**Background**

Small and mid-sized metalwork shops weld short runs of sheet-metal housings and frames by hand with fibre lasers. Good welders are scarce, and hand-held seams vary. These shops need a floor-mounted six-axis laser welding robot arm that carries its own wobble welding head and can be set to a new job in a day. An integrator connects it to a control cabinet, laser source and chiller, which stand apart.

**Goals**

- Payload of 6 kg at the tool flange, welding head included.
- Reach of 1.42 m from the waist axis to the wrist centre.
- Serve a station on either side: straight seams 300 mm long, about 1 m out and 650 mm above the floor. The waist swings at least 300° in all.
- Swing the focused spot over a circle of at least 4 mm, to bridge gaps in sheet-metal joints.
- Let the operator change the optics' protective windows at the machine without opening the rest of the optics.

**Constraints**

- 300 robots a year, as a mid-priced product.
- Mass of no more than 220 kg, with floor mounting and head.
- The fixed foot stays within 600 x 700 mm of floor, loose cables aside.
- Tool flange to ISO 9409-1-40-4-M6, so that other tools fit.
- The laser gives up to 3 kW through an armoured fibre 7 mm across with a water-cooled QBH plug. Its maker advises bends of 70 mm radius or more.
- The cabinet supplies 220 V servo drives and 24 V for brakes. Water and argon come by 6 mm hose.
- Indoor use, among welding fume and spatter.
- The maker is a machine builder with a general machining and assembly shop. It makes no motors or precision drives, and it can't pay for tooling that needs thousands of pieces to earn its cost back.

# The design

**1. What the arm has to hold**

The worst static case is the arm stretched out level. I estimate 22 kg for the upper arm, 17 for the elbow, 9 for the forearm and 2 for the wrist, each with its drives. With the 6 kg payload that is 56 kg, centred about 0.67 m from the shoulder: 56 x 0.67 x 9.81 = 370 N m.

The waist carries no gravity torque, but it has to turn about 50 kg m² at full stretch.

**2. Link lengths**

The shoulder stands 170 mm ahead of the waist axis and 482 mm above the floor. The upper arm is 638 mm. The wrist centre lies 595 mm along and 140 mm above the elbow, so 611 mm from it. Together: 170 + 638 + 611 = 1,419 mm.

The 140 mm offset lets the forearm's roll axis pass over the elbow drive, which leaves that axis free for wires.

**3. A hollow waist, with its motor beside the axis**

A motor on the waist axis would be simpler, but it blocks the centre. The wires would then need an outside loop good for 330° of turn. I put the motor 88 mm off the axis and drive a hollow cycloidal reducer through a 20:68 gear pair. A fixed tube in the middle passes the 15 mm wiring bundle.

The reducer alone would give 4.8 x 32.5 x 0.8 = 125 N m. The gear pair raises that to about 420 N m, which brings the stretched arm to 163°/s in about 0.34 s.

**4. Drives, axis by axis**

All motors and reducers are bought. Every axis motor has a brake and an absolute encoder. For the last three axes I take the payload as 0.2 m off the axis: 6 x 0.2 x 9.81 = 12 N m.

| Axis | Needs, static | Rated | Drive |
|---|---|---|---|
| Waist | none | 420 N m | 1.5 kW, 111:1 |
| Shoulder | 370 N m | 412 N m | 1.5 kW, 121:1 |
| Elbow | 90 N m | 155 N m | 750 W, 81:1 |
| Roll | 12 N m | 43 N m | 200 W, belt, 105:1 |
| Bend | 12 N m | 29 N m | 200 W, belt, 80:1 |
| Twist | 12 N m | 20 N m | 200 W, belt, 50:1 |

The elbow figure is (9 x 0.35 + 2 x 0.6 + 6 x 0.8) x 9.81; it leaves out the elbow housing, which sits close to its own axis.

**5. Iron up to the elbow, aluminium beyond it**

The upper arm is a hollow ductile iron casting with 7 mm walls. At its 100 mm waist even the shoulder's full peak of 1,029 N m gives less than 20 MPa, so stiffness decides. Aluminium would save weight, but mostly close to the shoulder, where it costs little torque, and it would bend 2.4 times as much.

Past the elbow the balance turns: each kilogram in the forearm costs about 10 N m at the shoulder. Elbow housing, neck, fork and wrist body are therefore A356.

The arm stands on one side of the shoulder only. A yoke would need a second bearing and would have to reach round the shoulder motor. Nine M10 screws on a 100 mm circle hold the arm by friction: 9 x 45 kN x 0.15 x 0.05 m = 3 kN m, against the 1,029.

**6. Wrist motors back in the forearm**

A twist motor in line with its reducer would add its 100 mm body to the 115 mm between bend axis and flange. The motors sit in the fork instead, 190 and 280 mm behind the wrist, with a belt on each side. The twist drive enters the wrist by a shaft on the bend axis and a mitre pair. The price is that bending also turns the twist axis, which the controller must correct.

**7. The head leans 45° to the flange**

With the nozzle in line with the flange, welding straight down from a level forearm takes 90° of bend and leaves 20° before the limit. The 45° bracket leaves 65°.

**8. Wobble by two turning wedges**

Scanning mirrors would add two moving mirrors and a wider housing. Two 1° silica wedges in hollow motors take only 36 mm of the beam column. Each bends the beam by 0.45°, so the spot reaches 175 x tan 0.9° = 2.75 mm from centre, a 5.5 mm circle.

Each protective window sits in a sealed drawer behind one captive knurled screw. Water passes the cooling plate, the fibre plug and the collimator's jacket in turn.

**9. Fibre outside, motor wires mostly inside**

The fibre, hoses and head leads need a 30 mm conduit, and the roll axis has a 22 mm bore. They run outside, clamped at turret and upper arm and tied to a post and a rod, with a free length each for waist, shoulder, elbow and wrist. The longest is 2 m, for the wrist.

The motor wires go up the waist tube, round the shoulder in conduit and up the arm, partly inside it. Those of the last two axes go on through the roll axis.

**10. Foot and end stops**

For the foot I take 2,000 N m, about twice the shoulder's peak torque, to allow for weight and inertia. The two far M16 screws, 277 mm from the foot's edge, take 3.6 kN each. Tightened to 150 N m they hold about 47 kN.

The first three axes have stop pins 18 mm thick. At the waist, 1,200 N m on a 123 mm radius is 9.8 kN. On a 34 mm lever that gives 580 MPa, against about 750 MPa yield. A full-speed crash (½ x 50 x 2.84² = 200 J) bends the pin, which screws out and is replaced.

**Making 300 a year**

- Large links: sand castings, mostly with 1.5° draft and 3 mm of stock on machined faces. Patterns suit this volume; die-casting tools don't.
- Base, connector box and motor adapter: cast iron.
- Head housings and bracket: milled 6061; the collimator's housing is anodised black.
- Shafts, tubes and most rings: turned. The waist gears are hobbed, hardened and ground.
- Flat covers, motor box and junction box: laser-cut sheet, bent where needed.
- Turret, upper arm and fork are too large to tumble, so their edges are deburred by hand.

**Assembly**

1. Bolt the waist reducer, with its centre gear, under the turret. Set this on the base, screw it from below, and dowel and bolt the base to the floor plate.
2. Fit the waist motor, then the shoulder reducer, adapter, motor and upper arm.
3. Build the elbow with its two drives on the bench and bolt it to the arm.
4. Build the wrist into the fork, add neck, harness, motors and belts, and hang the forearm on the roll flange.
5. Lay the arm's harness and close the covers.
6. Build the head clean and mount it.
7. Set each axis to zero with gauge pins in its reamed holes, then lay the outer conduit.

For service, the first three reducers have a grease plug on either side, so new grease pushes out the old. The forearm's motor wires part at two plugs behind the elbow cover.

**Check against the brief**

The model doesn't yet have two changes required below: it still has the short fibre loop at the elbow, and it lacks the spatter sleeves.

- Payload 6 kg: to be tested. By estimate the shoulder needs 370 of its 412 N m; the margin is thin and leaves out the outer conduit, so the links must be weighed. So must the head, which counts toward the 6 kg.
- Reach 1.42 m: met to the nearest centimetre, 1,419 mm.
- Side stations: met; a 300 mm seam about 1 m out and 650 mm up takes the waist 66° to 85° to either side. Total swing is 330°, against 300°.
- Spot circle 4 mm: met, 5.5 mm.
- Window change: met; one screw frees each drawer, and a threaded ring the window in it.
- New job in a day: not shown; a changeover, from fixture to trial weld, must be timed with the integrator's controller.
- Mass 220 kg: 192 kg estimated, to be weighed.
- Foot 600 x 700 mm: met, 500 x 608 mm over the sockets.
- Tool flange: met for screws, recess, pin and rim. The flange is 58 mm across where it grips the reducer's output; carried to the front, that would be 8 mm too wide for a tool that centres on the rim. The front 6 mm are therefore turned down to the standard's 50 mm.
- Fibre plug and hoses: met; the head has a QBH socket, and its water and gas fittings take 6 mm hose.
- Laser power 3 kW: not shown for the head. The makers of its lenses, mirrors, wedges and windows must confirm their ratings, and its heating must be worked out, then tested at full power.
- Electrical supply: met for the arm, with 220 V motors and 24 V brakes. The head also needs 24 V and 12 V, which the integrator must bring from the laser's cabinet.
- Fume and spatter: **missed**, and to be tested once it is mended; the outer conduit has no spatter cover, and on the head, nearest the weld, the plastic hoses and the leads lie bare. Before release all of these need sleeves of silicone-coated glass fibre from the post onward, whose weight and stiffness count in the tests of payload and fibre bend. Their sizes, and their way past the head's housings, have still to be worked out.
- Fibre bend of 70 mm: **missed**, and a damaged fibre can let out up to 3 kW. I estimate 65 mm at the elbow in motion. At the extreme corners of the wrist's full travel its loop would fall to about 40 mm and twist by about 360°. Whenever this head is fitted, the controller must therefore be set to hold roll and twist within ±90° and the bend between straight and 110° down, where the wrist loop should keep about 114 mm. Before release the elbow's loop must be lengthened, by trial, until the fibre keeps 70 mm over the whole travel. The fibre's maker must confirm the rest, twist included.
- Price: not costed; parts, castings and labour must be priced at 300 a year and compared with mid-priced robots.

Two more hazards stay open. The head can strike the forearm when the wrist is bent past about 62° with the head's top turned inward, so the controller must know its outline. Roll, bend and twist have software limits only, and an overrun could break the fibre; either the controller must hold these limits by a safety-rated function, or the three axes need stops.

design.py (build123d, millimetres) builds the pieces and their assembly, and ends with product, the parts list, where each made piece names the folder of its shop programs. Its other words: bodies: what moves as one, the first standing still; joins: how the copies of a body hold; joints: a tree, each at 0 in the pose drawn; flexible: thin and springy; couples: gears, screws, belts and cables; order: each copy with the way it comes from, and how far; show: about six seconds of the product at work; stands: false if it is held, hung or bolted down; mounted: what a wall, door or bench holds; yearly: how many are made in a year; spec: the ratings, loads, sizes and flows of such a product; drives: what moves each axis; tools: tool points with their payload; unit: two parts of one bought reducer or screw; harnesses: wires and cables with their ends, holds and runs, cut to length. Part 1 of 5:

FILE: design.py
"""Six-axis laser welding robot: 6 kg payload, 1.42 m reach, with a fibre-laser wobble head."""
import functools
import math

from build123d import *


# ---------------------------------------------------------------- axes
SHOULDER_AHEAD = 170  # J1 to J2
SHOULDER_HEIGHT = 482
ARM_LENGTH = 638  # J2 to J3
ROLL_OFFSET = 140  # J3 to J4
FOREARM_LENGTH = 595  # J3 to J5
FLANGE_REACH = 115  # J5 to the tool flange
WRIST_DOWN = 48

SHOULDER = Pos(0, -SHOULDER_AHEAD, SHOULDER_HEIGHT)
ELBOW = SHOULDER * Pos(0, 0, ARM_LENGTH)
FORK = ELBOW * Pos(0, -FOREARM_LENGTH, ROLL_OFFSET)
WRIST = FORK * Rot(90 + WRIST_DOWN, 0, 0)

# ---------------------------------------------------------------- shop standards
DRAFT = 1.5  # sand castings
SLOPE = math.tan(math.radians(DRAFT))
STOCK = 3  # on machined faces of castings
LEAD = 0.5  # lead-in chamfer of seats and spigots
SLIP = 0.04  # a spigot is this much under its seat
PRESS = 0.01  # k5: a journal is this much over its bearing's bore
ZERO_PINS = (6, 4)  # each axis has a pair of reamed holes that line up at its zero, for a gauge pin: J1 and J2, J3 to J6
PITCH = {3: 0.5, 4: 0.7, 5: 0.8, 6: 1, 8: 1.25, 10: 1.5, 12: 1.75, 16: 2}
CLEAR = {3: 3.4, 4: 4.5, 5: 5.5, 6: 6.6, 8: 9, 10: 11, 16: 18}
SINK = {3: 6.5, 4: 8.5, 5: 10.5, 6: 11.5, 8: 15, 10: 18.5, 16: 32}  # counterbores
GREASE_PLUGS = {10: (1, 8), 16: (1.5, 10)}  # DIN 906 taper plugs, by thread: pitch, length
CUT = Mode.SUBTRACT
UP, DOWN = (Align.CENTER, Align.CENTER, Align.MIN), (Align.CENTER, Align.CENTER, Align.MAX)
WAYS = {"+X": (1, 0, 0), "-X": (-1, 0, 0), "+Y": (0, 1, 0), "-Y": (0, -1, 0), "+Z": (0, 0, 1), "-Z": (0, 0, -1)}
HERE = Location()
FEATURES = []  # the faces, seats and holes cut so far: kind, work plane, sizes


# ---------------------------------------------------------------- work planes and patterns
def facing(way, x=0, y=0, z=0):
    """A work plane at x, y, z that looks along way; its first axis is y on the x faces and x on the others."""
    return Plane((x, y, z), (0, 1, 0) if "X" in way else (1, 0, 0), WAYS[way]).location


def polar(r, angle):
    return r * math.cos(math.radians(angle)), r * math.sin(math.radians(angle))


def spots(at, points):
    return [at * Pos(u, v) for u, v in points]


def circle_of(pcd, count, start=0):
    return [polar(pcd / 2, start + k * 360 / count) for k in range(count)]


def corners(u, v):
    return [(u, v), (-u, v), (-u, -v), (u, -v)]


def lifted(places, height):
    return [place * Pos(0, 0, height) for place in places]


def flipped(at, height=0):
    return at * Pos(0, 0, height) * Rot(180, 0, 0)


# ---------------------------------------------------------------- sketches
def outline(points):
    """A face through corners (u, v), or (u, v, radius) where the corner is rounded."""
    turns = []
    for k, point in enumerate(points):
        here, before, after = (Vector(*p[:2]) for p in (point, points[k - 1], points[(k + 1) % len(points)]))
        if len(point) > 2 and point[2]:
            a, b = (before - here).normalized(), (after - here).normalized()
            half = math.acos(a.dot(b)) / 2
            run = point[2] / math.tan(half)
            turns.append([here + a * run, here + (a + b).normalized() * point[2] * (1 / math.sin(half) - 1), here + b * run])
        else:
            turns.append([here])
    edges = []
    for turn, following in zip(turns, turns[1:] + turns[:1]):
        if len(turn) > 1:
            edges.append(Edge.make_three_point_arc(*turn))
        if (following[0] - turn[-1]).length > 1e-6:
            edges.append(Edge.make_line(turn[-1], following[0]))
    face = Face(Wire(edges))
    return face if face.normal_at().Z > 0 else outline(points[::-1])


def oblong(u0, u1, v0, v1, r=0):
    return [(u0, v0, r), (u1, v0, r), (u1, v1, r), (u0, v1, r)]


def square(side, r=0):
    return oblong(-side / 2, side / 2, -side / 2, side / 2, r)


def between(rows, steps):
    """Rows at the given first coordinates, on curves that pass through the given rows without overshoot."""
    rates = [[(v - u) / (b[0] - a[0]) for u, v in zip(a, b)] for a, b in zip(rows, rows[1:])]
    slopes = [rates[0], *([2 * p * q / (p + q) if p * q > 0 else 0 for p, q in zip(a, b)] for a, b in zip(rates, rates[1:])), rates[-1]]
    out = []
    for s in steps:
        k = max([0] + [i for i in range(len(rows) - 1) if rows[i][0] <= s])
        h = rows[k + 1][0] - rows[k][0]
        t = (s - rows[k][0]) / h
        out.append([(1 + 2 * t) * (1 - t) ** 2 * a + t * (1 - t) ** 2 * h * p + t * t * (3 - 2 * t) * b + t * t * (t - 1) * h * q
                    for a, b, p, q in zip(rows[k], rows[k + 1], slopes[k], slopes[k + 1])])
    return out


def evenly(first, last, count):
    return [first + (last - first) * k / (count - 1) for k in range(count)]


# ---------------------------------------------------------------- features, used inside BuildPart
def pad(points, height, at=HERE, draft=0, both=False, mode=Mode.ADD):
    extrude(at * outline(points), height, taper=draft, both=both, mode=mode)


def turned(profile, at=HERE, mode=Mode.ADD):
    """Revolves (radius, height) corners about the work plane's normal."""
    revolve(at * Rot(90, 0, 0) * outline(profile), Axis(at.position, Plane(at).z_dir), mode=mode)


def bored(profile, places):
    """The same revolved hole at each place."""
    with Locations(*places):
        add(Solid.revolve(Rot(90, 0, 0) * outline(profile), 360, Axis.Z), mode=CUT)


def rounds(places, d, depth):
    with Locations(*places):
        Cylinder(d / 2, depth, align=DOWN, mode=CUT)


def holes(places, d, depth):
    """Plain holes; at a thread's own diameter they are tapped."""
    FEATURES.extend(("hole", at, d, depth) for at in places)
    rounds(places, d, depth)


def faced(places, d, height):
    """Clears a round of metal from above each place."""
    FEATURES.extend(("face", at, d, height) for at in places)
    rounds(lifted(places, height), d, height)


def drilled(places, d, depth):
    FEATURES.extend(("drilled", at, d, depth) for at in places)
    bored([(0, 0), (d / 2, 0), (d / 2, -depth), (0, -depth - 0.3 * d)], places)


def tapped(places, m, depth):
    """Blind threads; the tap drill goes three pitches deeper."""
    FEATURES.extend(("tapped", at, m, depth) for at in places)
    r, floor = (m - PITCH[m]) / 2, depth + 3 * PITCH[m]
    bored([(0, 0), (m / 2, 0), (m / 2, -depth), (r, -depth), (r, -floor), (0, -floor - 0.36 * r)], places)


def ported(places, m, depth):
    """Drilled grease ways; the mouth has the fine thread of a DIN 906 plug, 4 deeper than the plug is long."""
    pitch, length = GREASE_PLUGS[m]
    FEATURES.extend(("ported", at, m, length + 4, pitch) for at in places)
    rounds(places, m, length + 4)
    drilled(places, m - pitch, depth)


def reamed(places, d, depth, tight=False):
    """Holes for pins, H7 or a press fit; the drill goes 1 deeper."""
    FEATURES.extend(("reamed", at, d, depth, d - 0.01 * tight) for at in places)
    r = d / 2 - 0.1
    bored([(0, 0), (d / 2, 0), (d / 2, -depth), (r, -depth), (r, -depth - 1), (0, -depth - 1 - 0.6 * r)], places)


def counterbored(places, m, sink, depth):
    FEATURES.extend(("counterbored", at, m, sink, depth) for at in places)
    bored([(0, 0), (SINK[m] / 2, 0), (SINK[m] / 2, -sink), (CLEAR[m] / 2, -sink), (CLEAR[m] / 2, -depth), (0, -depth)], places)


def seat(at, d, depth):
    """An H7 bore with its lead-in."""
    FEATURES.append(("seat", at, d, depth))
    bored([(0, 0), (d / 2 + LEAD, 0), (d / 2, -LEAD), (d / 2, -depth), (0, -depth)], [at])


def boss(at, d, height, mode=Mode.ADD):
    """A drafted round whose top, d across, lies on the work plane."""
    turned([(0, 0), (d / 2, 0), (d / 2 + 2 * SLOPE * height, -height), (0, -height)], at, mode)


def gable(at, r):
    """Drafts a flat end that crosses the parting, which runs along the work plane's first axis."""
    pad([(-r, -SLOPE * r), (0, 0), (r, -SLOPE * r), (r, 5), (-r, 5)], r, at * facing("+X"), both=True, mode=CUT)


def gabled_round(at, r, height):
    with BuildPart() as piece:
        turned(oblong(0, r, -height, 1), at)
        gable(at, r + 1)
    return piece.part


def rim(r, z0, z1, c=LEAD):
    """Profile corners up the outside of a round, chamfered at both ends."""
    return [(r - c, z0), (r, z0 + c), (r, z1 - c), (r - c, z1)]


def throat(r, z1, z0, c=LEAD):
    """Profile corners down a bore, chamfered at both ends."""
    return [(r + c, z1), (r, z1 - c), (r, z0 + c), (r + c, z0)]


# ---------------------------------------------------------------- servo motors with brake and absolute encoder
# Origin on the mounting face, shaft along +z, sockets toward +x.
MOTORS = {
    110: dict(pcd=130, screw=8, pilot=95, spigot=5, shaft=19, reach=40, key=6, ear=12, corner=146, body=134, length=178, cap=86, grams=5600, says="1.5 kW, 4.8 N m, 6 A"),
    80: dict(pcd=90, screw=6, pilot=70, spigot=3, shaft=19, reach=32, key=6, ear=8, corner=104, body=112, length=138, cap=66, grams=2900, says="750 W, 2.4 N m, 3.4 A"),
    60: dict(pcd=70, screw=5, pilot=50, spigot=3, shaft=14, reach=30, key=0, ear=7, corner=80, body=72, length=100, cap=54, grams=1100, says="200 W, 0.64 N m, 1.3 A"),
}
KEY_START, KEY_LENGTH, KEY_DEPTH = 9, 20, 3.5  # DIN 6885 key 6 x 6 x 20 in the 19 shafts
END_SCREW, END_THREAD = 6, 16  # DIN 332 centre thread
SOCKET_THREAD, SOCKET_HEIGHT = 17, 14  # M17 x 1 sockets of the larger motors
SOCKET_SPREAD = 10
FLAT = 0.8  # depth of a shaft's flat under a set screw
WRIST_KEYS = {5: (16, 3, 2.3), 3: (8, 1.8, 1.4)}  # DIN 6885 keys of J4 to J6, by width: length, depth in the shaft, depth in the hub
MOTOR_KEY = (5, MOTORS[60]["shaft"], 20)  # width, shaft, its middle along the shaft
FLAT_SOCKET = (12, 10, 4)  # recess for the low plugs of the smallest motor


def key_floor(width, shaft, z):
    """The keys of the wrist's drives lie toward +y, square to the set screws."""
    return facing("+Y", 0, shaft / 2 - WRIST_KEYS[width][1], z)


def key_outline(width, play=0):
    half, long = (width - play) / 2, WRIST_KEYS[width][0] / 2 - 3 * play
    return oblong(-half, half, -long, long, half)


def keyseat(width, shaft, z):
    pad(key_outline(width), width, key_floor(width, shaft, z), mode=CUT)


def keyway(width, bore):
    pad(oblong(-width / 2, width / 2, 0, bore / 2 + WRIST_KEYS[width][2]), 30, both=True, mode=CUT)


def make_wrist_key(width):
    with BuildPart() as key:
        pad(key_outline(width, 0.02), width)
    return key.part


def motor_bolts(frame):
    return circle_of(MOTORS[frame]["pcd"], 4, 45)


def motor_sockets(frame):
    """Power, then encoder: z out of the socket, x the way that the cable leaves."""
    m = MOTORS[frame]
    if frame == 60:
        return [Plane((frame / 2, side * SOCKET_SPREAD, 15 - m["length"]), (0, 0, 1), (1, 0, 0)).location for side in (1, -1)]
    return [Plane((x + SOCKET_HEIGHT, 0, z), (0, 1, 0), (1, 0, 0)).location for x, z in ((frame / 2, 16 - m["body"]), (m["cap"] / 2, 14 - m["length"]))]


def motor_rooms(frame):
    """Radius, front and back of the rooms for rotor, brake and encoder."""
    m = MOTORS[frame]
    split = round(0.68 * m["body"])
    return (0.27 * frame, -m["ear"] - 8, -split), (0.35 * frame, -split - 4, 2 - m["body"]), (0.3 * frame, -m["body"] - 4, 4 - m["length"])


def make_motor(frame):
    m, half = MOTORS[frame], frame / 2
    notch = m["pcd"] / 2 * math.sqrt(0.5) - 0.9 * m["screw"] - 0.5
    with BuildPart() as motor:
        pad(square(frame), -m["body"])
        Cylinder(m["corner"] / 2, m["body"], align=DOWN, mode=Mode.INTERSECT)
        for turn in range(0, 360, 90):
            pad(oblong(notch, frame, notch, frame, 0.8 * m["screw"]), -m["body"], Pos(0, 0, -m["ear"]) * Rot(0, 0, turn), mode=CUT)  # way for the key
            for z in (m["ear"] + 4, m["body"] - 8):  # seams of the end shields
                pad(oblong(half - 0.6, frame, -half, half), -1, Pos(0, 0, -z) * Rot(0, 0, turn), mode=CUT)
            for side in (1, -1):  # flutes of the stator case
                pad(oblong(half - 1.5, frame, side * 0.72 * notch - 1.5, side * 0.72 * notch + 1.5), m["ear"] + 13 - m["body"], Pos(0, 0, -m["ear"] - 5) * Rot(0, 0, turn), mode=CUT)
        turned([(0, -m["length"]), (m["cap"] / 2 - 1, -m["length"], 4), (m["cap"] / 2, -m["body"]), (0, -m["body"])])  # encoder cap
        turned(oblong(m["cap"] / 2 - 1, m["cap"] / 2 + 1, -m["body"] - 9, -m["body"] - 8), mode=CUT)  # and its seam
        pilot = (m["pilot"] - SLIP) / 2
        turned([(0, 0), (pilot, 0), *rim(pilot, 0, m["spigot"])[2:], (0, m["spigot"])])
        holes(spots(HERE, motor_bolts(frame)), CLEAR[m["screw"]], m["ear"])
        journal, (core, brake, encoder) = m["shaft"] / 2 + 3.05, motor_rooms(frame)
        turned([(0, m["spigot"]), (journal, m["spigot"]), *[p for r, a, b in (core, brake) for p in ((journal, a), (r, a), (r, b), (journal, b))],
                (journal, encoder[1]), (encoder[0], encoder[1]), (encoder[0], encoder[2]), (0, encoder[2])], mode=CUT)
        if m["key"]:
            for at in spots(facing("-Z", z=-m["body"]), corners(notch - 6, half - 6)):  # heads of the tie bolts
                turned([(0, 0), (3.5, 0), *rim(3.5, 0, 4)[2:], (0, 4)], at)
                pad(hexagon(3), 2, at * Pos(0, 0, 2), mode=CUT)
            for socket in motor_sockets(frame):
                pad(square(22, 3), -7, socket * Pos(0, 0, 3 - SOCKET_HEIGHT))
                turned(oblong(0, SOCKET_THREAD / 2, -12, 0), socket)
        else:
            pad(oblong(18, half, -19, 19, 2), m["body"] + 4 - m["length"], Pos(0, 0, -m["body"]))  # terminal block
            with Locations(*motor_sockets(frame)):
                Box(*FLAT_SOCKET, align=DOWN, mode=CUT)
    return motor.part


def make_rotor(frame):
    m, (core, brake, encoder) = MOTORS[frame], motor_rooms(frame)
    shaft, journal = m["shaft"] / 2 - 0.01, m["shaft"] / 2 + 3
    with BuildPart() as rotor:
        turned([(0, encoder[2] + 2), (4, encoder[2] + 2), (4, encoder[1] + 1), (journal, encoder[1] + 1), (journal, core[2] + 0.1), (core[0] - 0.5, core[2] + 0.1), (core[0] - 0.5, core[1] - 0.1),
                (journal, core[1] - 0.1), (journal, m["spigot"] + 1), (shaft, m["spigot"] + 1), *rim(shaft, 0, m["reach"])[2:], (0, m["reach"])])
        if m["key"]:
            pad(oblong(-m["key"] / 2, m["key"] / 2, KEY_START, KEY_START + KEY_LENGTH, m["key"] / 2), m["key"], facing("+X", m["shaft"] / 2 - KEY_DEPTH), mode=CUT)
            holes([Pos(0, 0, m["reach"])], END_SCREW, END_THREAD)
        else:
            pad(oblong(m["shaft"] / 2 - FLAT, 10, -10, 10), m["reach"], Pos(0, 0, 8), mode=CUT)
            keyseat(*MOTOR_KEY)
    return rotor.part


def make_brake(frame):
    """Spring-applied: coil body, armature and end plate."""
    (r, front, back), bore = motor_rooms(frame)[1], MOTORS[frame]["shaft"] / 2 + 3.2
    with BuildPart() as brake:
        turned([(bore, back), (r, back), (r, front - 7), (r - 3, front - 7), (r - 3, front - 3), (r, front - 3), (r, front), (bore, front)])
    return brake.part


def make_encoder(frame):
    r, front, back = motor_rooms(frame)[2]
    with BuildPart() as encoder:
        turned([(4.2, front), (r, front), (r, front - 4), (r - 2, front - 4), (r - 2, back), (0, back), (0, back + 1.6), (4.2, back + 1.6)])
    return encoder.part


def make_key():
    with BuildPart() as key:
        pad(oblong(-2.99, 2.99, KEY_START + 0.05, KEY_START + KEY_LENGTH - 0.05, 2.99), 6, facing("+X", MOTORS[110]["shaft"] / 2 - KEY_DEPTH))
    return key.part


ROUND_PLUG_EXIT = (34, 0, 13)
FLAT_PLUG_EXIT = (15, 0, 5.5)


def make_round_plug():
    """Angled M17 plug; its coupling nut screws onto the socket."""
    with BuildPart() as plug:
        turned([(SOCKET_THREAD / 2, -8), *rim(11, -8, 3), (9.5, 3), (9.5, 24, 5), (0, 24), (0, 0), (SOCKET_THREAD / 2, 0)])
        turned([(0, 0), (8, 0), (8, 20), *rim(9.5, 20, 30), (6, 30), (5, ROUND_PLUG_EXIT[0]), (0, ROUND_PLUG_EXIT[0])], facing("+X", z=ROUND_PLUG_EXIT[2]))
    return plug.part


def make_flat_plug():
    with BuildPart() as plug:
        pad(oblong(-10, FLAT_PLUG_EXIT[0] - 4, -9, 9, 2), 2 * FLAT_PLUG_EXIT[2])
        Box(*FLAT_SOCKET, align=DOWN)
        turned([(0, 0), (4.5, 0), (4.5, FLAT_PLUG_EXIT[0]), (0, FLAT_PLUG_EXIT[0])], facing("+X", z=FLAT_PLUG_EXIT[2]))
    return plug.part


# ---------------------------------------------------------------- two-stage cycloidal reducers
# Origin on the carrier's face, +z toward the input. front, flange, back: the case's diameters; steps: where they begin and end.
def in_threes(pcd, spread):
    return [polar(pcd / 2, 90 + 120 * k + side * spread) for k in range(3) for side in (-1, 0, 1)]


CYCLOIDS = {
    "50C": dict(carrier=150, length=66, bore=72, front=190, flange=222, back=190, steps=(8, 28, 50, 64), bolts=circle_of(208, 8, 22.5), screw=10,
                taps=in_threes(118, 24), tap=10, thread=18, ratio=32.54, grams=(6400, 7400, 800), says="hollow, size 50C, 32.54 to 1, 490 N m"),
    "40E": dict(carrier=134, length=64, bore=30, front=160, flange=190, back=140, steps=(6, 22, 44, 62), bolts=circle_of(175, 16, 11.25), screw=8,
                taps=in_threes(100, 24), tap=10, thread=18, ratio=121, grams=(3900, 5100, 300), says="size 40E, 121 to 1, 412 N m"),
    "25N": dict(carrier=94, length=60, bore=30, front=113, flange=133, back=113, steps=(6, 22, 40, 58), bolts=circle_of(123, 16, 11.25), screw=5,
                taps=in_threes(68, 27), tap=8, thread=15, ratio=81, grams=(1500, 2100, 200), says="size 25N, 81 to 1, 245 N m"),
}
GEAR_HUB = 30  # the input gears' hub, on which the lip seal runs
HUB_ROOM = (38, 24)  # recess for it in the carrier
CORD, GROOVE_DEPTH, GROOVE_WIDTH, GROOVE_BACK = 2, 1.6, 2.8, 6  # O-ring on the case's back spigot
FACE_RINGS = {"50C": 85, "40E": 40, "25N": 40}  # bore of the O-ring in the carrier's face, inside its bolts


def make_cycloid_case(size):
    c = CYCLOIDS[size]
    z0, z1, z2, z3 = c["steps"]
    front, back, inside, g = (c["front"] - SLIP) / 2, (c["back"] - SLIP) / 2, c["carrier"] / 2 + 0.3, z3 - GROOVE_BACK
    with BuildPart() as case:
        turned([(inside, z0), *rim(front, z0, z1)[:2], (front, z1), *rim(c["flange"] / 2, z1, z2), (back, z2),
                (back, g - GROOVE_WIDTH / 2), (back - GROOVE_DEPTH, g - GROOVE_WIDTH / 2), (back - GROOVE_DEPTH, g + GROOVE_WIDTH / 2), (back, g + GROOVE_WIDTH / 2),
                *rim(back, z2, z3)[2:], (inside - 4, z3), (inside - 4, z2), (inside - 8, z2), (inside - 8, z1), (inside, z1)])
        holes(spots(Pos(0, 0, z2), c["bolts"]), CLEAR[c["screw"]], z2 - z1)
    return case.part


def make_cycloid_carrier(size):
    c = CYCLOIDS[size]
    r, z1, z2 = (c["carrier"] - SLIP) / 2, c["steps"][1] - 0.1, c["steps"][2] + 0.1
    with BuildPart() as carrier:
        turned([(c["bore"] / 2, 0), *rim(r, 0, z1)[:2], (r, z1), (r - 7.8, z1), (r - 7.8, z2), (r - 4, z2), (r - 4, c["length"]), (c["bore"] / 2, c["length"])])
        if c["bore"] < HUB_ROOM[0]:
            holes([Pos(0, 0, c["length"])], *HUB_ROOM)
        crank, floor = round(c["carrier"] / 6), 8
        for turn in (90, 210, 330):  # the cranks' rooms, through which the grease passes from the bore to the pins
            rounds([Pos(*polar(r - 7 - crank / 2, turn), c["length"])], crank, c["length"] - floor)
            rounds([Rot(0, 0, turn) * facing("-X", z=floor + 6)], 10, r - 7 - crank / 2)
        holes(spots(facing("-Z"), c["taps"]), c["tap"], c["thread"])
        turned(oblong((FACE_RINGS[size] + CORD - GROOVE_WIDTH) / 2, (FACE_RINGS[size] + CORD + GROOVE_WIDTH) / 2, 0, GROOVE_DEPTH), mode=CUT)
    return carrier.part


def make_input_gear(frame, length):
    """The reducer's sun gear, bored for the motor."""
    m, r = MOTORS[frame], GEAR_HUB / 2
    start, floor = m["spigot"] + 1, m["reach"] + 0.5
    with BuildPart() as gear:
        turned([*rim(r, start, floor + 3), (11, floor + 3), (11, length - 12), *rim(r - 0.2, length - 12, length), (5.5, length), (5.5, floor + 8),
                (CLEAR[END_SCREW] / 2, floor + 8), (CLEAR[END_SCREW] / 2, floor), (m["shaft"] / 2, floor), *throat(m["shaft"] / 2, floor, start)[2:]])
        pad(oblong(0, KEYWAY_TOP, -m["key"] / 2, m["key"] / 2), floor, mode=CUT)
    return gear.part


KEYWAY_TOP = 12.3
SLEEVE_BORE, SLEEVE_TOP, SLEEVE_FLANGE = 54, 78, 86  # the waist reducer's input sleeve
SLEEVE_BOLTS = circle_of(75, 6)


def make_input_sleeve():
    r, top = CYCLOIDS["50C"]["bore"] / 2 - 0.1, CYCLOIDS["50C"]["length"] + 0.3
    with BuildPart() as sleeve:
        turned([(SLEEVE_BORE / 2, 20), (r, 20), (r, top), *rim((SLEEVE_FLANGE - SLIP) / 2, top, SLEEVE_TOP), (SLEEVE_BORE / 2, SLEEVE_TOP)])
        holes(spots(Pos(0, 0, SLEEVE_TOP), SLEEVE_BOLTS), 5, 11)
    return sleeve.part


# ---------------------------------------------------------------- hollow strain wave units with crossed roller bearing
# Origin on the output face, +z toward the input. steps: flange from and to, end of the body, end of the input shaft.
WAVES = {
    25: dict(flange=110, body=90, output=76, shaft=35, bore=29, end=42, steps=(12, 21, 48.5, 54.5), bolts=circle_of(101, 12, 15), screw=4,
             taps=circle_of(57, 12), tap=4, input_taps=circle_of(35.5, 6), grams=(1400, 480, 200)),
    17: dict(flange=80, body=62, output=50, shaft=22, bore=15, end=30, steps=(22, 29, 38, 44), bolts=circle_of(72, 12, 15), screw=3,
             taps=circle_of(42, 16, 22.5), tap=3, input_taps=circle_of(23, 6), grams=(560, 170, 70)),
}
WAVE_THREAD, WAVE_INPUT_THREAD = 8, 5


def make_wave_housing(size):
    w = WAVES[size]
    z1, z2, z3, _ = w["steps"]
    body = (w["body"] - SLIP) / 2
    with BuildPart() as housing:
        turned([(w["output"] / 2 + 0.1, 3), *rim(body, 3, z1)[:2], (body, z1), *rim(w["flange"] / 2, z1, z2), (body, z2), *rim(body, z2, z3)[2:],
                (w["shaft"] / 2 + 0.1, z3), (w["shaft"] / 2 + 0.1, 16.1), (w["output"] / 2 + 0.1, 16.1)])
        holes(spots(Pos(0, 0, z2), w["bolts"]), CLEAR[w["screw"]], z2 - z1)
    return housing.part


def make_wave_output(size):
    w = WAVES[size]
    with BuildPart() as output:
        turned([(w["shaft"] / 2 + 0.3, 0), *rim((w["output"] - SLIP) / 2, 0, 16), (w["shaft"] / 2 + 0.3, 16)])
        holes(spots(facing("-Z"), w["taps"]), w["tap"], WAVE_THREAD)
    return output.part


def make_wave_input(size):
    w = WAVES[size]
    z3, z4 = w["steps"][2] + 0.3, w["steps"][3]
    with BuildPart() as shaft:
        turned([(w["bore"] / 2, 1), (w["shaft"] / 2, 1), (w["shaft"] / 2, z3), *rim((w["end"] - SLIP) / 2, z3, z4, 0.3), (w["bore"] / 2, z4)])
        holes(spots(Pos(0, 0, z4), w["input_taps"]), 3, WAVE_INPUT_THREAD)
    return shaft.part


# ---------------------------------------------------------------- floor plate and base; heights are from the floor
PLATE, PLATE_EDGE = (500, 600, 15), 1
ANCHOR_D = 18
ANCHORS = corners(190, 228) + [(0, -272), (215, 70), (-215, 70), (-178, -154)]
FOOT, FOOT_TOP, FOOT_BLEND, FOOT_SINK = 310, 39, 8, 1.5
BASE_BOLTS = corners(122, 122)
BASE_DOWELS, BASE_DOWEL = [(138, 84), (-138, -84)], (10, 24)
FOOT_RELIEF = (70, 4)  # for a pinch bar, in the middle of three sides
DRUM_R, DRUM_TOP, DRUM_WALL = 150, 188, 9
DECK = (100, 116)  # carries the waist reducer
WAIST_FACE, PILOT_DEPTH = 120, 3
TUNNEL_HALF, TUNNEL_END, TUNNEL_TOP, TUNNEL_ROOM = 90, 205, 150, 66
TUNNEL_MIDDLE = 86
TUNNEL_BOLTS = corners(77, 42)
TUBE_OD, TUBE_ID, TUBE_FOOT, TUBE_TOP = 50, 44, 104, 246  # cable tube on the waist axis
WAIST_STOP_R, WAIST_LUG_HALF, WAIST_LUG_R, WAIST_LUG_TOP = 123, 15, 114, 145
STOP_PIN, STOP_NECK, STOP_SLEEVE = 18, 23, (26, 20)  # stops of J1 to J3: the pin, its bare length that bends, its polyurethane sleeve
STOP_SEAT, STOP_STUD = 45, (10, 11)  # its depth in the casting, and the thread behind that holds it in
# J1 to J3 each have a grease plug on either side of the reducer, so that new grease drives the old through cranks and pins and out.
GREASE_WAY, GREASE_RISER_R, WAIST_GREASE_TURN, WAIST_PLUG, GREASE_PLUG = 8.5, 31.5, 200, 16, 10
WAIST_GREASE = Rot(0, 0, WAIST_GREASE_TURN) * facing("+X", DRUM_R + 2.5, 0, 103)  # J1's inlet, under the reducer
WAIST_ZERO = facing("-X", -DRUM_R - 1, 0, 179)
DRAIN_D, BASE_DRAINS = 8.2, circle_of(216, 4, 45)
BASE_CLIP = facing("-Z", 25, 112, DECK[0] + 1)


def stop_seat(at):
    seat(at, STOP_PIN, STOP_SEAT)
    tapped([at * Pos(0, 0, -STOP_SEAT)], STOP_STUD[0], STOP_STUD[1] + 2.5)


def make_floor_plate():
    with BuildPart() as plate:
        pad(oblong(-PLATE[0] / 2, PLATE[0] / 2, -PLATE[1] / 2, PLATE[1] / 2, 3), PLATE[2])
        chamfer(plate.faces().sort_by(Axis.Z)[-1].edges(), PLATE_EDGE)
        holes(spots(Pos(0, 0, PLATE[2]), ANCHORS), ANCHOR_D, PLATE[2])
        holes(spots(Pos(0, 0, PLATE[2]), BASE_BOLTS), 16, PLATE[2])
        holes(spots(Pos(0, 0, PLATE[2]), BASE_DRAINS), DRAIN_D, PLATE[2])
        reamed(spots(Pos(0, 0, PLATE[2]), BASE_DOWELS), BASE_DOWEL[0], PLATE[2], tight=True)
    return plate.part


@functools.cache
def base_body():
    low, inside = PLATE[2] - STOCK, DRUM_R - DRUM_WALL
    with BuildPart() as body:
        pad(oblong(-TUNNEL_HALF - 2, TUNNEL_HALF + 2, 60, TUNNEL_END + 2 * STOCK, 9), TUNNEL_TOP - low, Pos(0, 0, low), 1.2)
        fillet(body.faces().sort_by(Axis.Z)[-1].edges(), 4)
        pad(square(FOOT, 6), FOOT_TOP - low, Pos(0, 0, low), DRAFT)
        turned([(0, FOOT_TOP - 1), (DRUM_R + 3.5, FOOT_TOP - 1), (DRUM_R, DRUM_TOP, 2), (0, DRUM_TOP)])
        with BuildPart():  # blend of drum and foot
            r = DRUM_R + 3.4
            turned([(0, FOOT_TOP - 2), (r + FOOT_BLEND + 2, FOOT_TOP - 2), (r + FOOT_BLEND + 2, FOOT_TOP - 0.5), (r + 0.5, FOOT_TOP, FOOT_BLEND), (r - 1, FOOT_TOP + 12), (0, FOOT_TOP + 12)])
            pad(square(FOOT - 0.4, 6), 40, Pos(0, 0, low), DRAFT, mode=Mode.INTERSECT)
        with BuildPart(mode=CUT):  # the well round the reducer, with its boss and the stop lug
            turned([(0, WAIST_FACE + PILOT_DEPTH + STOCK), (83, WAIST_FACE + PILOT_DEPTH + STOCK), (84, DECK[1], 3), (inside - 2, DECK[1], 6), (inside + 1, DRUM_TOP), (0, DRUM_TOP)])
            pad(oblong(-WAIST_LUG_HALF - 1, WAIST_LUG_HALF + 1, WAIST_LUG_R - 1, DRUM_R, 3), WAIST_LUG_TOP + 1 - DECK[1], Pos(0, 0, DECK[1] - 1), DRAFT, mode=CUT)
    return body.part


@functools.cache
def base_room(past=1):
    with BuildPart() as room:
        low = PLATE[2] - STOCK
        turned([(0, low), (DRUM_R - DRUM_WALL + 2, low), (DRUM_R - DRUM_WALL, DECK[0], 8), (0, DECK[0])])
        pad(oblong(TUBE_OD / 2, DRUM_R + 10, -13, 13, 6), 11, Rot(0, 0, WAIST_GREASE_TURN) * facing("-Z", z=DECK[0] + 1), 8, mode=CUT)  # rib round the grease way
        pad(oblong(-TUNNEL_ROOM, TUNNEL_ROOM, 25, DECK[0] - 10, 10), -80, facing("-Y", y=100))
        pad(oblong(-TUNNEL_ROOM, TUNNEL_ROOM, 25, TUNNEL_TOP - 10, 10), 158 - TUNNEL_END - 2 * STOCK - past, facing("-Y", y=158))
    return room.part


def make_base():
    reducer = CYCLOIDS["50C"]
    with BuildPart() as base:
        add(base_body())
        add(base_room(), mode=CUT)
        holes(spots(Pos(0, 0, DECK[1]), BASE_DRAINS), DRAIN_D, DECK[1] - DECK[0])
        faced([facing("-Z", z=PLATE[2])], 600, 10)
        for turn in (0, 180, 270):
            pad(oblong(120, FOOT, -FOOT_RELIEF[0] / 2, FOOT_RELIEF[0] / 2), FOOT_RELIEF[1], Pos(0, 0, PLATE[2]) * Rot(0, 0, turn), mode=CUT)
        holes(spots(facing("-Z", z=PLATE[2]), BASE_BOLTS), CLEAR[16], FOOT_TOP - PLATE[2])
        counterbored(spots(Pos(0, 0, FOOT_TOP + FOOT_BLEND), BASE_BOLTS), 16, FOOT_BLEND + FOOT_SINK, FOOT_BLEND + 2)
        reamed(spots(flipped(HERE, PLATE[2]), [(x, -y) for x, y in BASE_DOWELS]), BASE_DOWEL[0], BASE_DOWEL[1] - PLATE[2] + 2)
        reamed([WAIST_ZERO], ZERO_PINS[0], DRUM_WALL + 2)
        faced([Pos(0, 0, WAIST_FACE + PILOT_DEPTH)], 180, 10)
        seat(Pos(0, 0, WAIST_FACE + PILOT_DEPTH), reducer["carrier"], PILOT_DEPTH)
        seat(Pos(0, 0, WAIST_FACE), TUBE_OD, WAIST_FACE - TUBE_FOOT)
        holes([Pos(0, 0, WAIST_FACE)], TUBE_ID + 1, 30)
        counterbored(spots(facing("-Z", z=DECK[0]), reducer["taps"]), reducer["tap"], 1, WAIST_FACE - DECK[0])
        drilled([Pos(*polar(GREASE_RISER_R, WAIST_GREASE_TURN), WAIST_FACE)], GREASE_WAY, WAIST_FACE + 2 - WAIST_GREASE.position.Z)
        ported([WAIST_GREASE], WAIST_PLUG, DRUM_R - GREASE_RISER_R)
        faced([BASE_CLIP * Pos(-12, 0)], 52, 6)
        tapped([BASE_CLIP], 6, 9.5)
        faced([facing("+Y", 0, TUNNEL_END, TUNNEL_MIDDLE)], 300, 10)
        tapped(spots(facing("+Y", 0, TUNNEL_END, TUNNEL_MIDDLE), TUNNEL_BOLTS), 6, 12)
    return base.part


# ---------------------------------------------------------------- connector box; origin on the tunnel's face, z to the rear
BOX = facing("+Y", 0, TUNNEL_END, TUNNEL_MIDDLE)
BOX_HALF, BOX_HIGH, BOX_DEPTH, BOX_WALL, BOX_FLOOR = 149, 67, 72, 6, 8
BOX_WINDOW = oblong(-62, 62, -48, 48, 12)
LID_BOLTS = corners(140, 58) + [(0, 58), (0, -58)]
BOX_EARTH, LID_EARTH = Pos(-100, 0, BOX_FLOOR + 1), (10, 0)
BOX_MOUTH = facing("-Z", z=BOX_DEPTH + STOCK)


def connector_box_body():
    with BuildPart() as body:
        pad(oblong(-BOX_HALF, BOX_HALF, -BOX_HIGH, BOX_HIGH, 8), BOX_DEPTH + 2 * STOCK, BOX_MOUTH, DRAFT)
    return body.part


def connector_box_room():
    a, b, c = BOX_HALF - BOX_WALL, BOX_HIGH - BOX_WALL, 11  # the walls thicken round the lid's screws
    side = [(a, b - c, 5), (a - c, b - c, 4), (a - c, b, 6), (c, b, 6), (c - 3, b - c, 4), (3 - c, b - c, 4), (-c, b, 6), (c - a, b, 6), (c - a, b - c, 4), (-a, b - c, 5)]
    with BuildPart() as room:
        pad(side + [(-u, -v, r) for u, v, r in side], BOX_DEPTH + STOCK - BOX_FLOOR - 1, BOX_MOUTH, DRAFT)
        pad(BOX_WINDOW, BOX_FLOOR + STOCK + 2, facing("-Z", z=BOX_FLOOR + 2), 2 * DRAFT)
    return room.part


def make_connector_box():
    with BuildPart() as box:
        add(connector_box_body())
        add(connector_box_room(), mode=CUT)
        faced([facing("-Z"), Pos(0, 0, BOX_DEPTH)], 400, 10)
        counterbored(spots(Pos(0, 0, BOX_FLOOR + 1), TUNNEL_BOLTS), 6, 2, BOX_FLOOR + 1)
        tapped(spots(Pos(0, 0, BOX_DEPTH), LID_BOLTS), 5, 10)
        holes([BOX_EARTH], 4, BOX_FLOOR + 1)
    return box.part


# ---------------------------------------------------------------- turret; heights are from the floor
SKIRT_R, SKIRT_FOOT, TURRET_WALL, TURRET_FLOOR = 163, 191, 9, 232
# height, left, right, front, back, fullness of the right front quarter
TURRET_ROWS = [(150, 163, 163, 163, 163, 2), (205, 163, 163, 163, 163, 2), (232, 163, 168, 165, 164, 2), (262, 162, 177, 173, 166, 2), (300, 160, 185, 190, 168, 1.9),
               (335, 160, 190, 207, 169, 1.8), (375, 160, 192, 229, 169, 1.7), (420, 160, 194, 259, 169, 1.65), (450, 160, 195, 269, 169, 1.6), (480, 160, 195, 271, 169, 1.6)]
RING_R, RING_WIDTH, RING_RECESS = 106, 54, 199
# the rim as seen along the shoulder axis: y, height
RIM_LINE = [(-266, 462), (-250, 427), (-222, 400), (-180, 375), (-120, 352), (-50, 338), (60, 331), (200, 330)]
LEFT_RIM = 295
LIFT_PADS = dict(y=55, half=9, low=222, right=(192, 316), left=(194, 282))  # for transport brackets: reach, top
LIFT_PAD_EDGE = 16  # from each end to a thread
WAIST_GEAR = dict(module=2, teeth=68, pinion=20, low=196, width=14, backlash=0.1)
WAIST_CENTRES = WAIST_GEAR["module"] * (WAIST_GEAR["teeth"] + WAIST_GEAR["pinion"]) / 2
MOTOR_DECK = 240
DECK_BOSS = (14, 4)  # under each of the waist motor's threads, which keeps them out of the grease: across, high
CASE_FACE = WAIST_FACE + CYCLOIDS["50C"]["steps"][2]
WAIST_STOP = facing("-Z", 0, -WAIST_STOP_R, CASE_FACE)
GEAR_ROOM_TOP, PINION_ROOM_D = 214, 48
GEAR_BEARING = (60, 78, 10)  # 6812
BEARING_ROOM = 0.5  # over its outer ring: the reducer alone sets the centre gear's height
TUBE_SEAL = (50, 72, 8)
SHOULDER_FACE = -62  # the shoulder reducer's carrier
SHOULDER_SEAT = SHOULDER_FACE + CYCLOIDS["40E"]["steps"][1]
SHOULDER_STOP_R, SHOULDER_BUFFER = 121, 20  # the arm's stop pins: radius, degrees from the arm
SHOULDER_LUGS = (-15, 225)  # degrees from +y; the pins meet them 3 degrees past each limit
SHOULDER_ZERO = polar(88, 45)
BOSS_REACH = DRUM_R - DRUM_WALL - 2.5  # of the bosses that hang in the base's well
EYE = Pos(152, 62, 336)
STAY_BOLTS = [(-14, 0), (-30, 0)]
TURRET_STAY = Pos(-43, -19, MOTOR_DECK)
TURRET_CLIP = Pos(-128, 20, LEFT_RIM + 3)
PACK_CLIP = facing("-X", -LIFT_PADS["left"][0], LIFT_PADS["y"], (LIFT_PADS["low"] + LIFT_PADS["left"][1]) / 2) * Rot(0, 0, 105)
TURRET_DRAINS = corners(112, 76)
TURRET_GREASE = Pos(56, 12, MOTOR_DECK)  # J1's outlet


def turret_section(z, left, right, front, back, full):
    points = []
    for k in range(32):
        c, s = polar(1, k * 11.25)
        power = 2 / full if c > 0 > s else 1
        points.append((math.copysign(abs(c) ** power, c) * (right if c > 0 else left), math.copysign(abs(s) ** power, s) * (back if s > 0 else front), z))
    points, ways = [Vector(p) for p in points + points[:1]], [(0, 1, 0), (-1, 0, 0), (0, -1, 0), (1, 0, 0), (0, 1, 0)]
    tangents = [(points[k + 1] - points[k - 1]).normalized() if k % 8 else ways[k // 8] for k in range(33)]
    return Wire([Edge.make_spline(points[k:k + 9], tangents[k:k + 9]) for k in range(0, 32, 8)])


@functools.cache
def turret_scoop(wall=0):
    heights = evenly(TURRET_FLOOR, TURRET_ROWS[-1][0] + 5, 12) if wall else evenly(TURRET_ROWS[0][0], TURRET_ROWS[-1][0], 16)
    return Solid.make_loft([turret_section(z, a - wall, b - wall, c - 1.2 * wall, d - wall, n) for z, a, b, c, d, n in between(TURRET_ROWS, heights)])


@functools.cache
def turret_ring():
    at = SHOULDER * facing("-X")
    with BuildPart() as ring:
        turned([(0, 0), (RING_R, 0), (RING_R - SLOPE * RING_WIDTH, RING_WIDTH, 3), (0, RING_WIDTH)], at)
        for lug in SHOULDER_LUGS:
            pad(oblong(RING_R - 12, SHOULDER_STOP_R + 4, -13, 13, 5), RING_WIDTH - 4, at * Rot(0, 0, -lug), DRAFT)
    return ring.part


@functools.cache
def turret_body():
    with BuildPart() as body:
        add(turret_scoop())
        add(turret_ring())
        for way, (reach, top) in (("+X", LIFT_PADS["right"]), ("-X", LIFT_PADS["left"])):
            for side in (1, -1):
                high, half = (top - LIFT_PADS["low"]) / 2 + 1, LIFT_PADS["half"] + 1
                pad(oblong(-half, half, -high, high, 8), 52, facing(way, 0, side * LIFT_PADS["y"], (top + LIFT_PADS["low"]) / 2) * Pos(0, 0, reach - 52), DRAFT)
    return body.part


@functools.cache
def turret_room():
    """The cup's inside and all that lies over its rim."""
    with BuildPart() as room:
        add(turret_scoop(TURRET_WALL))
        with BuildSketch(Plane.YZ):
            with BuildLine():
                Spline(*RIM_LINE)
                Polyline(RIM_LINE[-1], (200, 520), (-300, 520), (-300, RIM_LINE[0][1]), RIM_LINE[0])
            make_face()
        extrude(amount=220)
        pad([(1, 465), (30, 418, 150), (62, 388, 100), (112, 371), (112, 500), (1, 500)], 135, facing("-Y", y=-165))  # blunts the rim where it meets the ring
        pad(oblong(-220, -RING_WIDTH, -300, 200), 225, Pos(0, 0, LEFT_RIM))
        pad([(-RING_WIDTH - 30, LEFT_RIM), (-RING_WIDTH, LEFT_RIM), (1, RIM_LINE[-1][1] + 2), (1, 520), (-RING_WIDTH - 30, 520)], -100, facing("-Y", y=100))
        pad([(-300, 220), (-46, 220), (-52, 340, 60), (-70, 470), (-70, 530), (-300, 530)], RING_WIDTH, facing("+X", -RING_WIDTH), mode=CUT)  # the column
        add(turret_ring(), mode=CUT)
        pad([(-152, 236, 12), (-60, 236, 12), (-72, 392, 12), (-125, 362, 40), (-196, 358, 12)], -RING_WIDTH + 13, facing("+X", 1))  # its pocket
        deck = Pos(0, 0, TURRET_FLOOR - 1)
        pad(oblong(-53, 53, WAIST_CENTRES - 53, WAIST_CENTRES + 53, 9), MOTOR_DECK + STOCK + 1 - TURRET_FLOOR, deck, DRAFT, mode=CUT)
        pad(oblong(-84, 68, -50, 30, 10), MOTOR_DECK + 1 - TURRET_FLOOR, deck, DRAFT, mode=CUT)  # runs into the column, which feeds it
        pad(oblong(-44, 44, 20, 40), MOTOR_DECK + 1 - TURRET_FLOOR, deck, DRAFT, mode=CUT)  # joins the two over the tube seal's seat
        pad(oblong(-12, 12, -WAIST_STOP_R - 12, 12 - WAIST_STOP_R, 10), 7, deck, DRAFT, mode=CUT)  # over the stop pin's thread
        pad(oblong(-14, 40, -14, 14, 12), EYE.position.Z + STOCK - 300, Pos(EYE.position.X, EYE.position.Y, 300) * Rot(0, 0, 22), mode=CUT)
        pad(oblong(-40, 12, -13, 13, 10), TURRET_CLIP.position.Z + STOCK - 276, Pos(TURRET_CLIP.position.X, TURRET_CLIP.position.Y, 276), mode=CUT)
    return room.part


@functools.cache
def turret_underside():
    r, low = CYCLOIDS["50C"]["back"] / 2 - STOCK, CASE_FACE - STOCK
    with BuildPart() as room:
        turned([(0, 140), (180, 140), (180, SKIRT_FOOT), (SKIRT_R - TURRET_WALL, SKIRT_FOOT), (SKIRT_R - TURRET_WALL - 1, TURRET_FLOOR - 12, 6), (118, TURRET_FLOOR - 12, 6), (115, low),
                (r, low), (r - 1, TURRET_FLOOR - 12, 6), (50, TURRET_FLOOR - 12, 4), (49, GEAR_ROOM_TOP - STOCK), (32, GEAR_ROOM_TOP - STOCK), (31, TURRET_FLOOR - 2, 3), (0, TURRET_FLOOR - 2)])
        pad(oblong(-25, 25, -BOSS_REACH, -100, 13), TURRET_FLOOR - low, Pos(0, 0, low), mode=CUT)  # carries the stop pin
        pad(oblong(-BOSS_REACH, -105, -9, 9, 4), TURRET_FLOOR - low, Pos(0, 0, low), mode=CUT)  # takes the zero pin
        for at in spots(facing("-Z", 0, WAIST_CENTRES, TURRET_FLOOR - 12 - DECK_BOSS[1]), motor_bolts(110)):
            boss(at, DECK_BOSS[0], DECK_BOSS[1] + 1, CUT)
    return room.part


@functools.cache
def turret_casting():
    with BuildPart() as casting:
        add(turret_body())
        add(turret_room(), mode=CUT)
        add(turret_underside(), mode=CUT)
        rounds([SHOULDER * facing("+X")], CYCLOIDS["40E"]["front"] - 2 * STOCK, RING_WIDTH)
    return casting.part

def make_turret():
    waist, shoulder, motor = CYCLOIDS["50C"], CYCLOIDS["40E"], MOTORS[110]
    under, deck = facing("-Z", z=CASE_FACE), Pos(0, WAIST_CENTRES, MOTOR_DECK)
    with BuildPart() as turret:
        add(turret_casting())
        holes(spots(Pos(0, 0, TURRET_FLOOR), TURRET_DRAINS), DRAIN_D, 12)
        faced([under], 300, 10)
        seat(under, waist["back"], 18)
        tapped(spots(under, waist["bolts"]), waist["screw"], 21)
        stop_seat(WAIST_STOP)
        reamed([facing("-X", -BOSS_REACH, 0, WAIST_ZERO.position.Z), SHOULDER * facing("-X", -RING_WIDTH, *SHOULDER_ZERO)], ZERO_PINS[0], 9)
        faced([facing("-Z", z=GEAR_ROOM_TOP)], 104, STOCK + 1)
        seat(facing("-Z", z=GEAR_ROOM_TOP), GEAR_BEARING[1], GEAR_BEARING[2] + BEARING_ROOM)
        seat(facing("-Z", z=GEAR_ROOM_TOP + GEAR_BEARING[2] + BEARING_ROOM), TUBE_SEAL[1], TUBE_SEAL[2] + 1 - BEARING_ROOM)
        holes([facing("-Z", z=MOTOR_DECK - 10)], TUBE_OD + 8, 10)
        pad(square(110), STOCK + 1, deck, mode=CUT)
        seat(deck, motor["pilot"], motor["spigot"] + 1)
        holes([deck], PINION_ROOM_D, MOTOR_DECK - 186)
        tapped(spots(deck, motor_bolts(110)), motor["screw"], 15)
        tapped(spots(TURRET_STAY, STAY_BOLTS), 5, 11)
        ported([TURRET_GREASE], GREASE_PLUG, MOTOR_DECK - GEAR_ROOM_TOP)
        faced([EYE, TURRET_CLIP], 90, STOCK + 1)
        tapped([EYE], 8, 15)
        tapped([TURRET_CLIP, PACK_CLIP], 6, 10)
        ring = SHOULDER * facing("+X", SHOULDER_SEAT)
        faced([ring], RING_RECESS, 125)
        seat(ring, shoulder["front"], RING_WIDTH)
        holes(spots(ring, shoulder["bolts"]), shoulder["screw"], RING_WIDTH + SHOULDER_SEAT)
        for way, (reach, top) in (("+X", LIFT_PADS["right"]), ("-X", LIFT_PADS["left"])):
            tapped([facing(way, 0, side * LIFT_PADS["y"], z) * Pos(0, 0, reach) for side in (1, -1) for z in (LIFT_PADS["low"] + LIFT_PAD_EDGE, top - LIFT_PAD_EDGE)], 8, 14)
    return turret.part


# ---------------------------------------------------------------- shoulder motor adapter; origin on the reducer's flange, z toward the motor
ADAPTER_X = SHOULDER_FACE + CYCLOIDS["40E"]["steps"][2]
ADAPTER = SHOULDER * facing("+X", ADAPTER_X)
ADAPTER_FLANGE, ADAPTER_DRUM, ADAPTER_HEIGHT, ADAPTER_R = 14, 30, 49, 78
ADAPTER_ROOM = 22
INPUT_SEAL = (GEAR_HUB, 47, 7)
ADAPTER_GREASE = [(0, 64), (0, -64)]


def adapter_body():
    r, land = RING_RECESS / 2 - 1.5, ADAPTER_FLANGE + 2
    with BuildPart() as body:
        turned([(0, -STOCK), (r, -STOCK), (r - 0.5, land), (ADAPTER_R + 0.5, land), (ADAPTER_R, ADAPTER_DRUM, 3), (0, ADAPTER_DRUM)])
        pad(square(113, 12), ADAPTER_HEIGHT + STOCK - ADAPTER_DRUM + 1, Pos(0, 0, ADAPTER_DRUM - 1), DRAFT)
    return body.part


def adapter_room():
    r, top = CYCLOIDS["40E"]["back"] / 2 - STOCK, ADAPTER_HEIGHT + STOCK
    with BuildPart() as room:
        turned([(0, -STOCK), (r, -STOCK), (r - 1, ADAPTER_ROOM - STOCK, 3), (17.5, ADAPTER_ROOM - STOCK, 3), (16, top), (0, top)])
    return room.part


def make_adapter():
    reducer, motor, top = CYCLOIDS["40E"], MOTORS[110], Pos(0, 0, ADAPTER_HEIGHT)
    with BuildPart() as adapter:
        add(adapter_body())
        add(adapter_room(), mode=CUT)
        faced([facing("-Z"), top], 200, 10)
        turned(oblong(ADAPTER_R + 1.5, 100, ADAPTER_FLANGE, ADAPTER_FLANGE + 3), mode=CUT)
        seat(facing("-Z"), reducer["back"], ADAPTER_ROOM)
        holes(spots(Pos(0, 0, ADAPTER_FLANGE), reducer["bolts"]), CLEAR[reducer["screw"]], ADAPTER_FLANGE)
        seat(top, motor["pilot"], motor["spigot"] + 1)
        seat(top * Pos(0, 0, -motor["spigot"] - 1), INPUT_SEAL[1], INPUT_SEAL[2] + 2)
        holes([top], INPUT_SEAL[1] - 6, ADAPTER_HEIGHT)
        tapped(spots(top, motor_bolts(110)), motor["screw"], 15)
        ported(spots(Pos(0, 0, ADAPTER_DRUM), ADAPTER_GREASE), GREASE_PLUG, ADAPTER_DRUM - ADAPTER_ROOM + 5)
    return adapter.part


# ---------------------------------------------------------------- upper arm; origin on the shoulder axis
# height, outer face, inner face, half width
ARM_ROWS = [(-88, -84, -62, 88), (-50, -90, -62, 88), (0, -103, -62, 88), (60, -124, -62, 83), (115, -131, -60, 75), (196, -131, -43, 64), (306, -117, -30, 54),
            (420, -102, -27, 50), (540, -96, -27, 54), (585, -91, -27, 58), (ARM_LENGTH, -70, -27, 60), (ARM_LENGTH + 60, -50, -27, 60)]
ARM_EDGE, ARM_WALL, ARM_HOLLOW = 8, 7, (84, 578)
ELBOW_FACE = -26  # the elbow reducer's carrier
ARM_HUBS = [dict(z=0, face=SHOULDER_FACE, size="40E", pocket=124, floor=-80), dict(z=ARM_LENGTH, face=ELBOW_FACE, size="25N", pocket=88, floor=-43)]
HATCH_LEAN = 6.5
HATCH = Pos(-120.5, 0, 312) * Rot(0, HATCH_LEAN, 0) * facing("-X") * Rot(0, 0, -90)  # cable hatch: u up the arm
HATCH_HALF, HATCH_WIDE, HATCH_SLOT, HATCH_COVER = 128, 33, 21, 48
HATCH_BOLTS = corners(38, 27)
ARM_CLIPS = [facing("-X", -135, 26, 150), facing("-X", -102, 24, 470)]
ARM_EARTH = HATCH * Pos(-75, 27)
ARM_BUFFERS = [facing("+X", -59, *polar(SHOULDER_STOP_R, 90 + side * SHOULDER_BUFFER)) for side in (1, -1)]
ELBOW_STOP_R = 89
ELBOW_ZERO = (71.5, -77)  # radius, degrees from +y
ARM_ZEROS = [SHOULDER_ZERO, (polar(*ELBOW_ZERO)[0], ARM_LENGTH + polar(*ELBOW_ZERO)[1])]
ARM_VENTS = [(y, z) for half, z in ((58, 91), (30, 571)) for y in (half, -half)]  # of the hollow
ELBOW_BUFFER = facing("+X", -23, 0, ARM_LENGTH - ELBOW_STOP_R)


def arm_section(z, outer, inner, half, r):
    lean = SLOPE * half
    return Pos(0, 0, z) * outline([(outer, 0), (outer + lean, -half, r), (inner - lean, -half, r), (inner, 0), (inner - lean, half, r), (outer + lean, half, r)]).outer_wire()


@functools.cache
def arm_body():
    low, high = ARM_ROWS[0][3], ARM_ROWS[-1][3]
    heights = [-polar(low, a)[0] for a in evenly(10, 74, 5)] + evenly(0, ARM_LENGTH, 25) + [ARM_LENGTH + polar(high, a)[0] for a in evenly(70, 13, 4)]
    sections = []
    for z, outer, inner, half in between(ARM_ROWS, heights):
        past = max(-z, z - ARM_LENGTH, 0)
        sections.append(arm_section(z, outer, inner, math.sqrt(half ** 2 - past ** 2), ARM_EDGE))
    with BuildPart() as body:
        add(Solid.make_loft(sections))
        for end in (facing("-Z", z=heights[0] + 0.1), Pos(0, 0, heights[-1] - 0.1)):
            gable(end, 120)
        for hub in ARM_HUBS:
            r = CYCLOIDS[hub["size"]]["carrier"] / 2 + 6
            add(gabled_round(facing("+X", hub["face"] + PILOT_DEPTH + STOCK + 1, 0, hub["z"]) * Rot(0, 0, 90), r, 18))
        pad(oblong(-HATCH_HALF, HATCH_HALF, -HATCH_WIDE, HATCH_WIDE, HATCH_WIDE), -12, HATCH)
        for at, half, high in zip(ARM_CLIPS + ARM_BUFFERS[:1] + [ELBOW_BUFFER], (36, 36, 59, 20), (12, 12, 18, 16)):
            x, _, z = (at * Pos(0, 0, -4)).position
            pad(oblong(x - 7, x + 7, z - high, z + high, 3), half, facing("-Y"), DRAFT, both=True)
    return body.part


@functools.cache
def arm_room():
    rows = between(ARM_ROWS, evenly(*ARM_HOLLOW, 14))
    with BuildPart() as room:
        add(Solid.make_loft([arm_section(z, outer + ARM_WALL, inner - ARM_WALL, half - ARM_WALL, 5) for z, outer, inner, half in rows]))
        pad(oblong(12 - HATCH_HALF, HATCH_HALF - 12, -HATCH_SLOT, HATCH_SLOT, HATCH_SLOT), -26, HATCH * Pos(0, 0, 1))
        rounds(ARM_CLIPS, 20, 23)  # metal behind the threads
        rounds(ARM_BUFFERS + [ELBOW_BUFFER], STOP_PIN + 16, 80)  # and round the stop pins, from wall to wall
    return room.part


def make_upper_arm():
    with BuildPart() as arm:
        add(arm_body())
        add(arm_room(), mode=CUT)
        holes([facing("+X", between(ARM_ROWS, [z])[0][2], y, z) for y, z in ARM_VENTS], DRAIN_D, 72)
        for hub in ARM_HUBS:
            reducer, at = CYCLOIDS[hub["size"]], facing("+X", hub["face"] + PILOT_DEPTH, 0, hub["z"])
            faced([at], reducer["carrier"] + 14, 10)
            seat(at, reducer["carrier"], PILOT_DEPTH)
            floor = facing("-X", hub["floor"], 0, hub["z"])
            faced([floor], hub["pocket"], 60)
            holes(spots(floor, reducer["taps"]), CLEAR[reducer["tap"]], hub["face"] - hub["floor"])
            ported([floor], GREASE_PLUG, hub["face"] - hub["floor"] + 1)
        faced([at * Pos(-12, 0) for at in ARM_CLIPS], 54, 12)
        faced(ARM_BUFFERS + [ELBOW_BUFFER], STOP_SLEEVE[0] + 2, 4)
        for at in ARM_BUFFERS + [ELBOW_BUFFER]:
            stop_seat(at)
        for (y, z), pin in zip(ARM_ZEROS, ZERO_PINS):
            _, outer, inner, _ = between(ARM_ROWS, [z])[0]
            drilled([facing("-X", outer - 2, y, z)], CLEAR[8], inner - outer - 16)
            reamed([facing("+X", inner, y, z)], pin, 18)
        tapped(ARM_CLIPS, 6, 10)
        tapped(spots(HATCH, HATCH_BOLTS) + [ARM_EARTH], 4, 7.5)
        holes(spots(HATCH, HATCH_BOLTS) + [ARM_EARTH], 3.3, 20)
    return arm.part


# ---------------------------------------------------------------- elbow housing; origin on the elbow axis
BARREL_R, BARREL = 74, (-20, 88)
ELBOW_SEAT = ELBOW_FACE + CYCLOIDS["25N"]["steps"][2]
ELBOW_FLOOR, ELBOW_MOTOR_X, MOTOR_WELL = 35, 54, 108
ROLL_R, ROLL_FRONT, ROLL_BACK, ROLL_ROOM = 64, -60, 75, 52
ROLL_FACE = -52  # the roll reducer's output
ROLL_SEAT = ROLL_FACE + WAVES[25]["steps"][1]
SIDE_PAD = (-10, 70, 40)  # from y, to y, half height
MOTOR_LUG = (18, 28, 131)  # front, back, reach
ROLL_CENTRES = 98.4  # of a 355 belt on 20 and 42 teeth
ROLL_FLANGE_BOLTS = corners(20, 35)
BACK_BOLTS = circle_of(116, 4, 45)
POST = Pos(0, 34, ROLL_OFFSET + 78)
POST_D, POST_THREAD = 16, 22
# The waist between the two barrels: height, far side, near side, radius of the far edges, of the near ones. Its front and back run off the lower barrel at a tangent.
WEB_ROWS = [(14, -19, 83, 2, 4), (30, -19, 80, 4, 10), (55, -19, 68, 8, 15), (80, -26, 57, 12, 16), (96, -44, 54, 14, 16), (112, -55, 57, 14, 14), (126, -58, 59, 14, 14)]
WEB_LEAN, WEB_SUNK = 11, 0.5
WEB_POCKET, WEB_FLOOR = [(-49, 58, 4), (16, 88, 3), (-43, 99, 5)], 46
# J3's stops are met about 4 degrees past each limit: backward, the arm's pin by a lug behind the barrel; forward, the arm's edge by a pin on the waist's far side.
ELBOW_LUG, ELBOW_LUG_WIDTH = [(56, 3), (97, 3, 3), (97, 15, 12), (56, 56)], 26  # y, z
ELBOW_STOP, ELBOW_STOP_BOSS = facing("-X", -30, *polar(82, 125)), 27
SIDE_X = 64.5
JUNCTION_FACE = facing("-X", -SIDE_X, sum(SIDE_PAD[:2]) / 2, ROLL_OFFSET)  # u to the rear, v down
JUNCTION_BOLTS, JUNCTION_EARTHS = [(-32, 22), (32, 22)], [(-26, -2), (-26, -20)]
LUG_BOLTS = [(23, 12), (23, -12)]
ELBOW_GREASE = facing("-Z", 38, 0, 0.5 - BARREL_R)
ROLL_ZERO = -3  # from the roll reducer's output
TIE_BAR, TIE_BAR_LENGTH = facing("-X", ROLL_ROOM - 2.5, 59, ROLL_OFFSET - 9), 35  # the forearm's harness is tied to it


def web_section(z, far, near, far_r, near_r):
    c, s = polar(1, WEB_LEAN)
    half = lambda x: (BARREL_R - WEB_SUNK - SLOPE * abs(x) - s * z) / c
    return Pos(0, 0, z) * outline([(0, -half(0)), (near, -half(near), near_r), (near, half(near), near_r), (0, half(0)), (far, half(far), far_r), (far, -half(far), far_r)]).outer_wire()
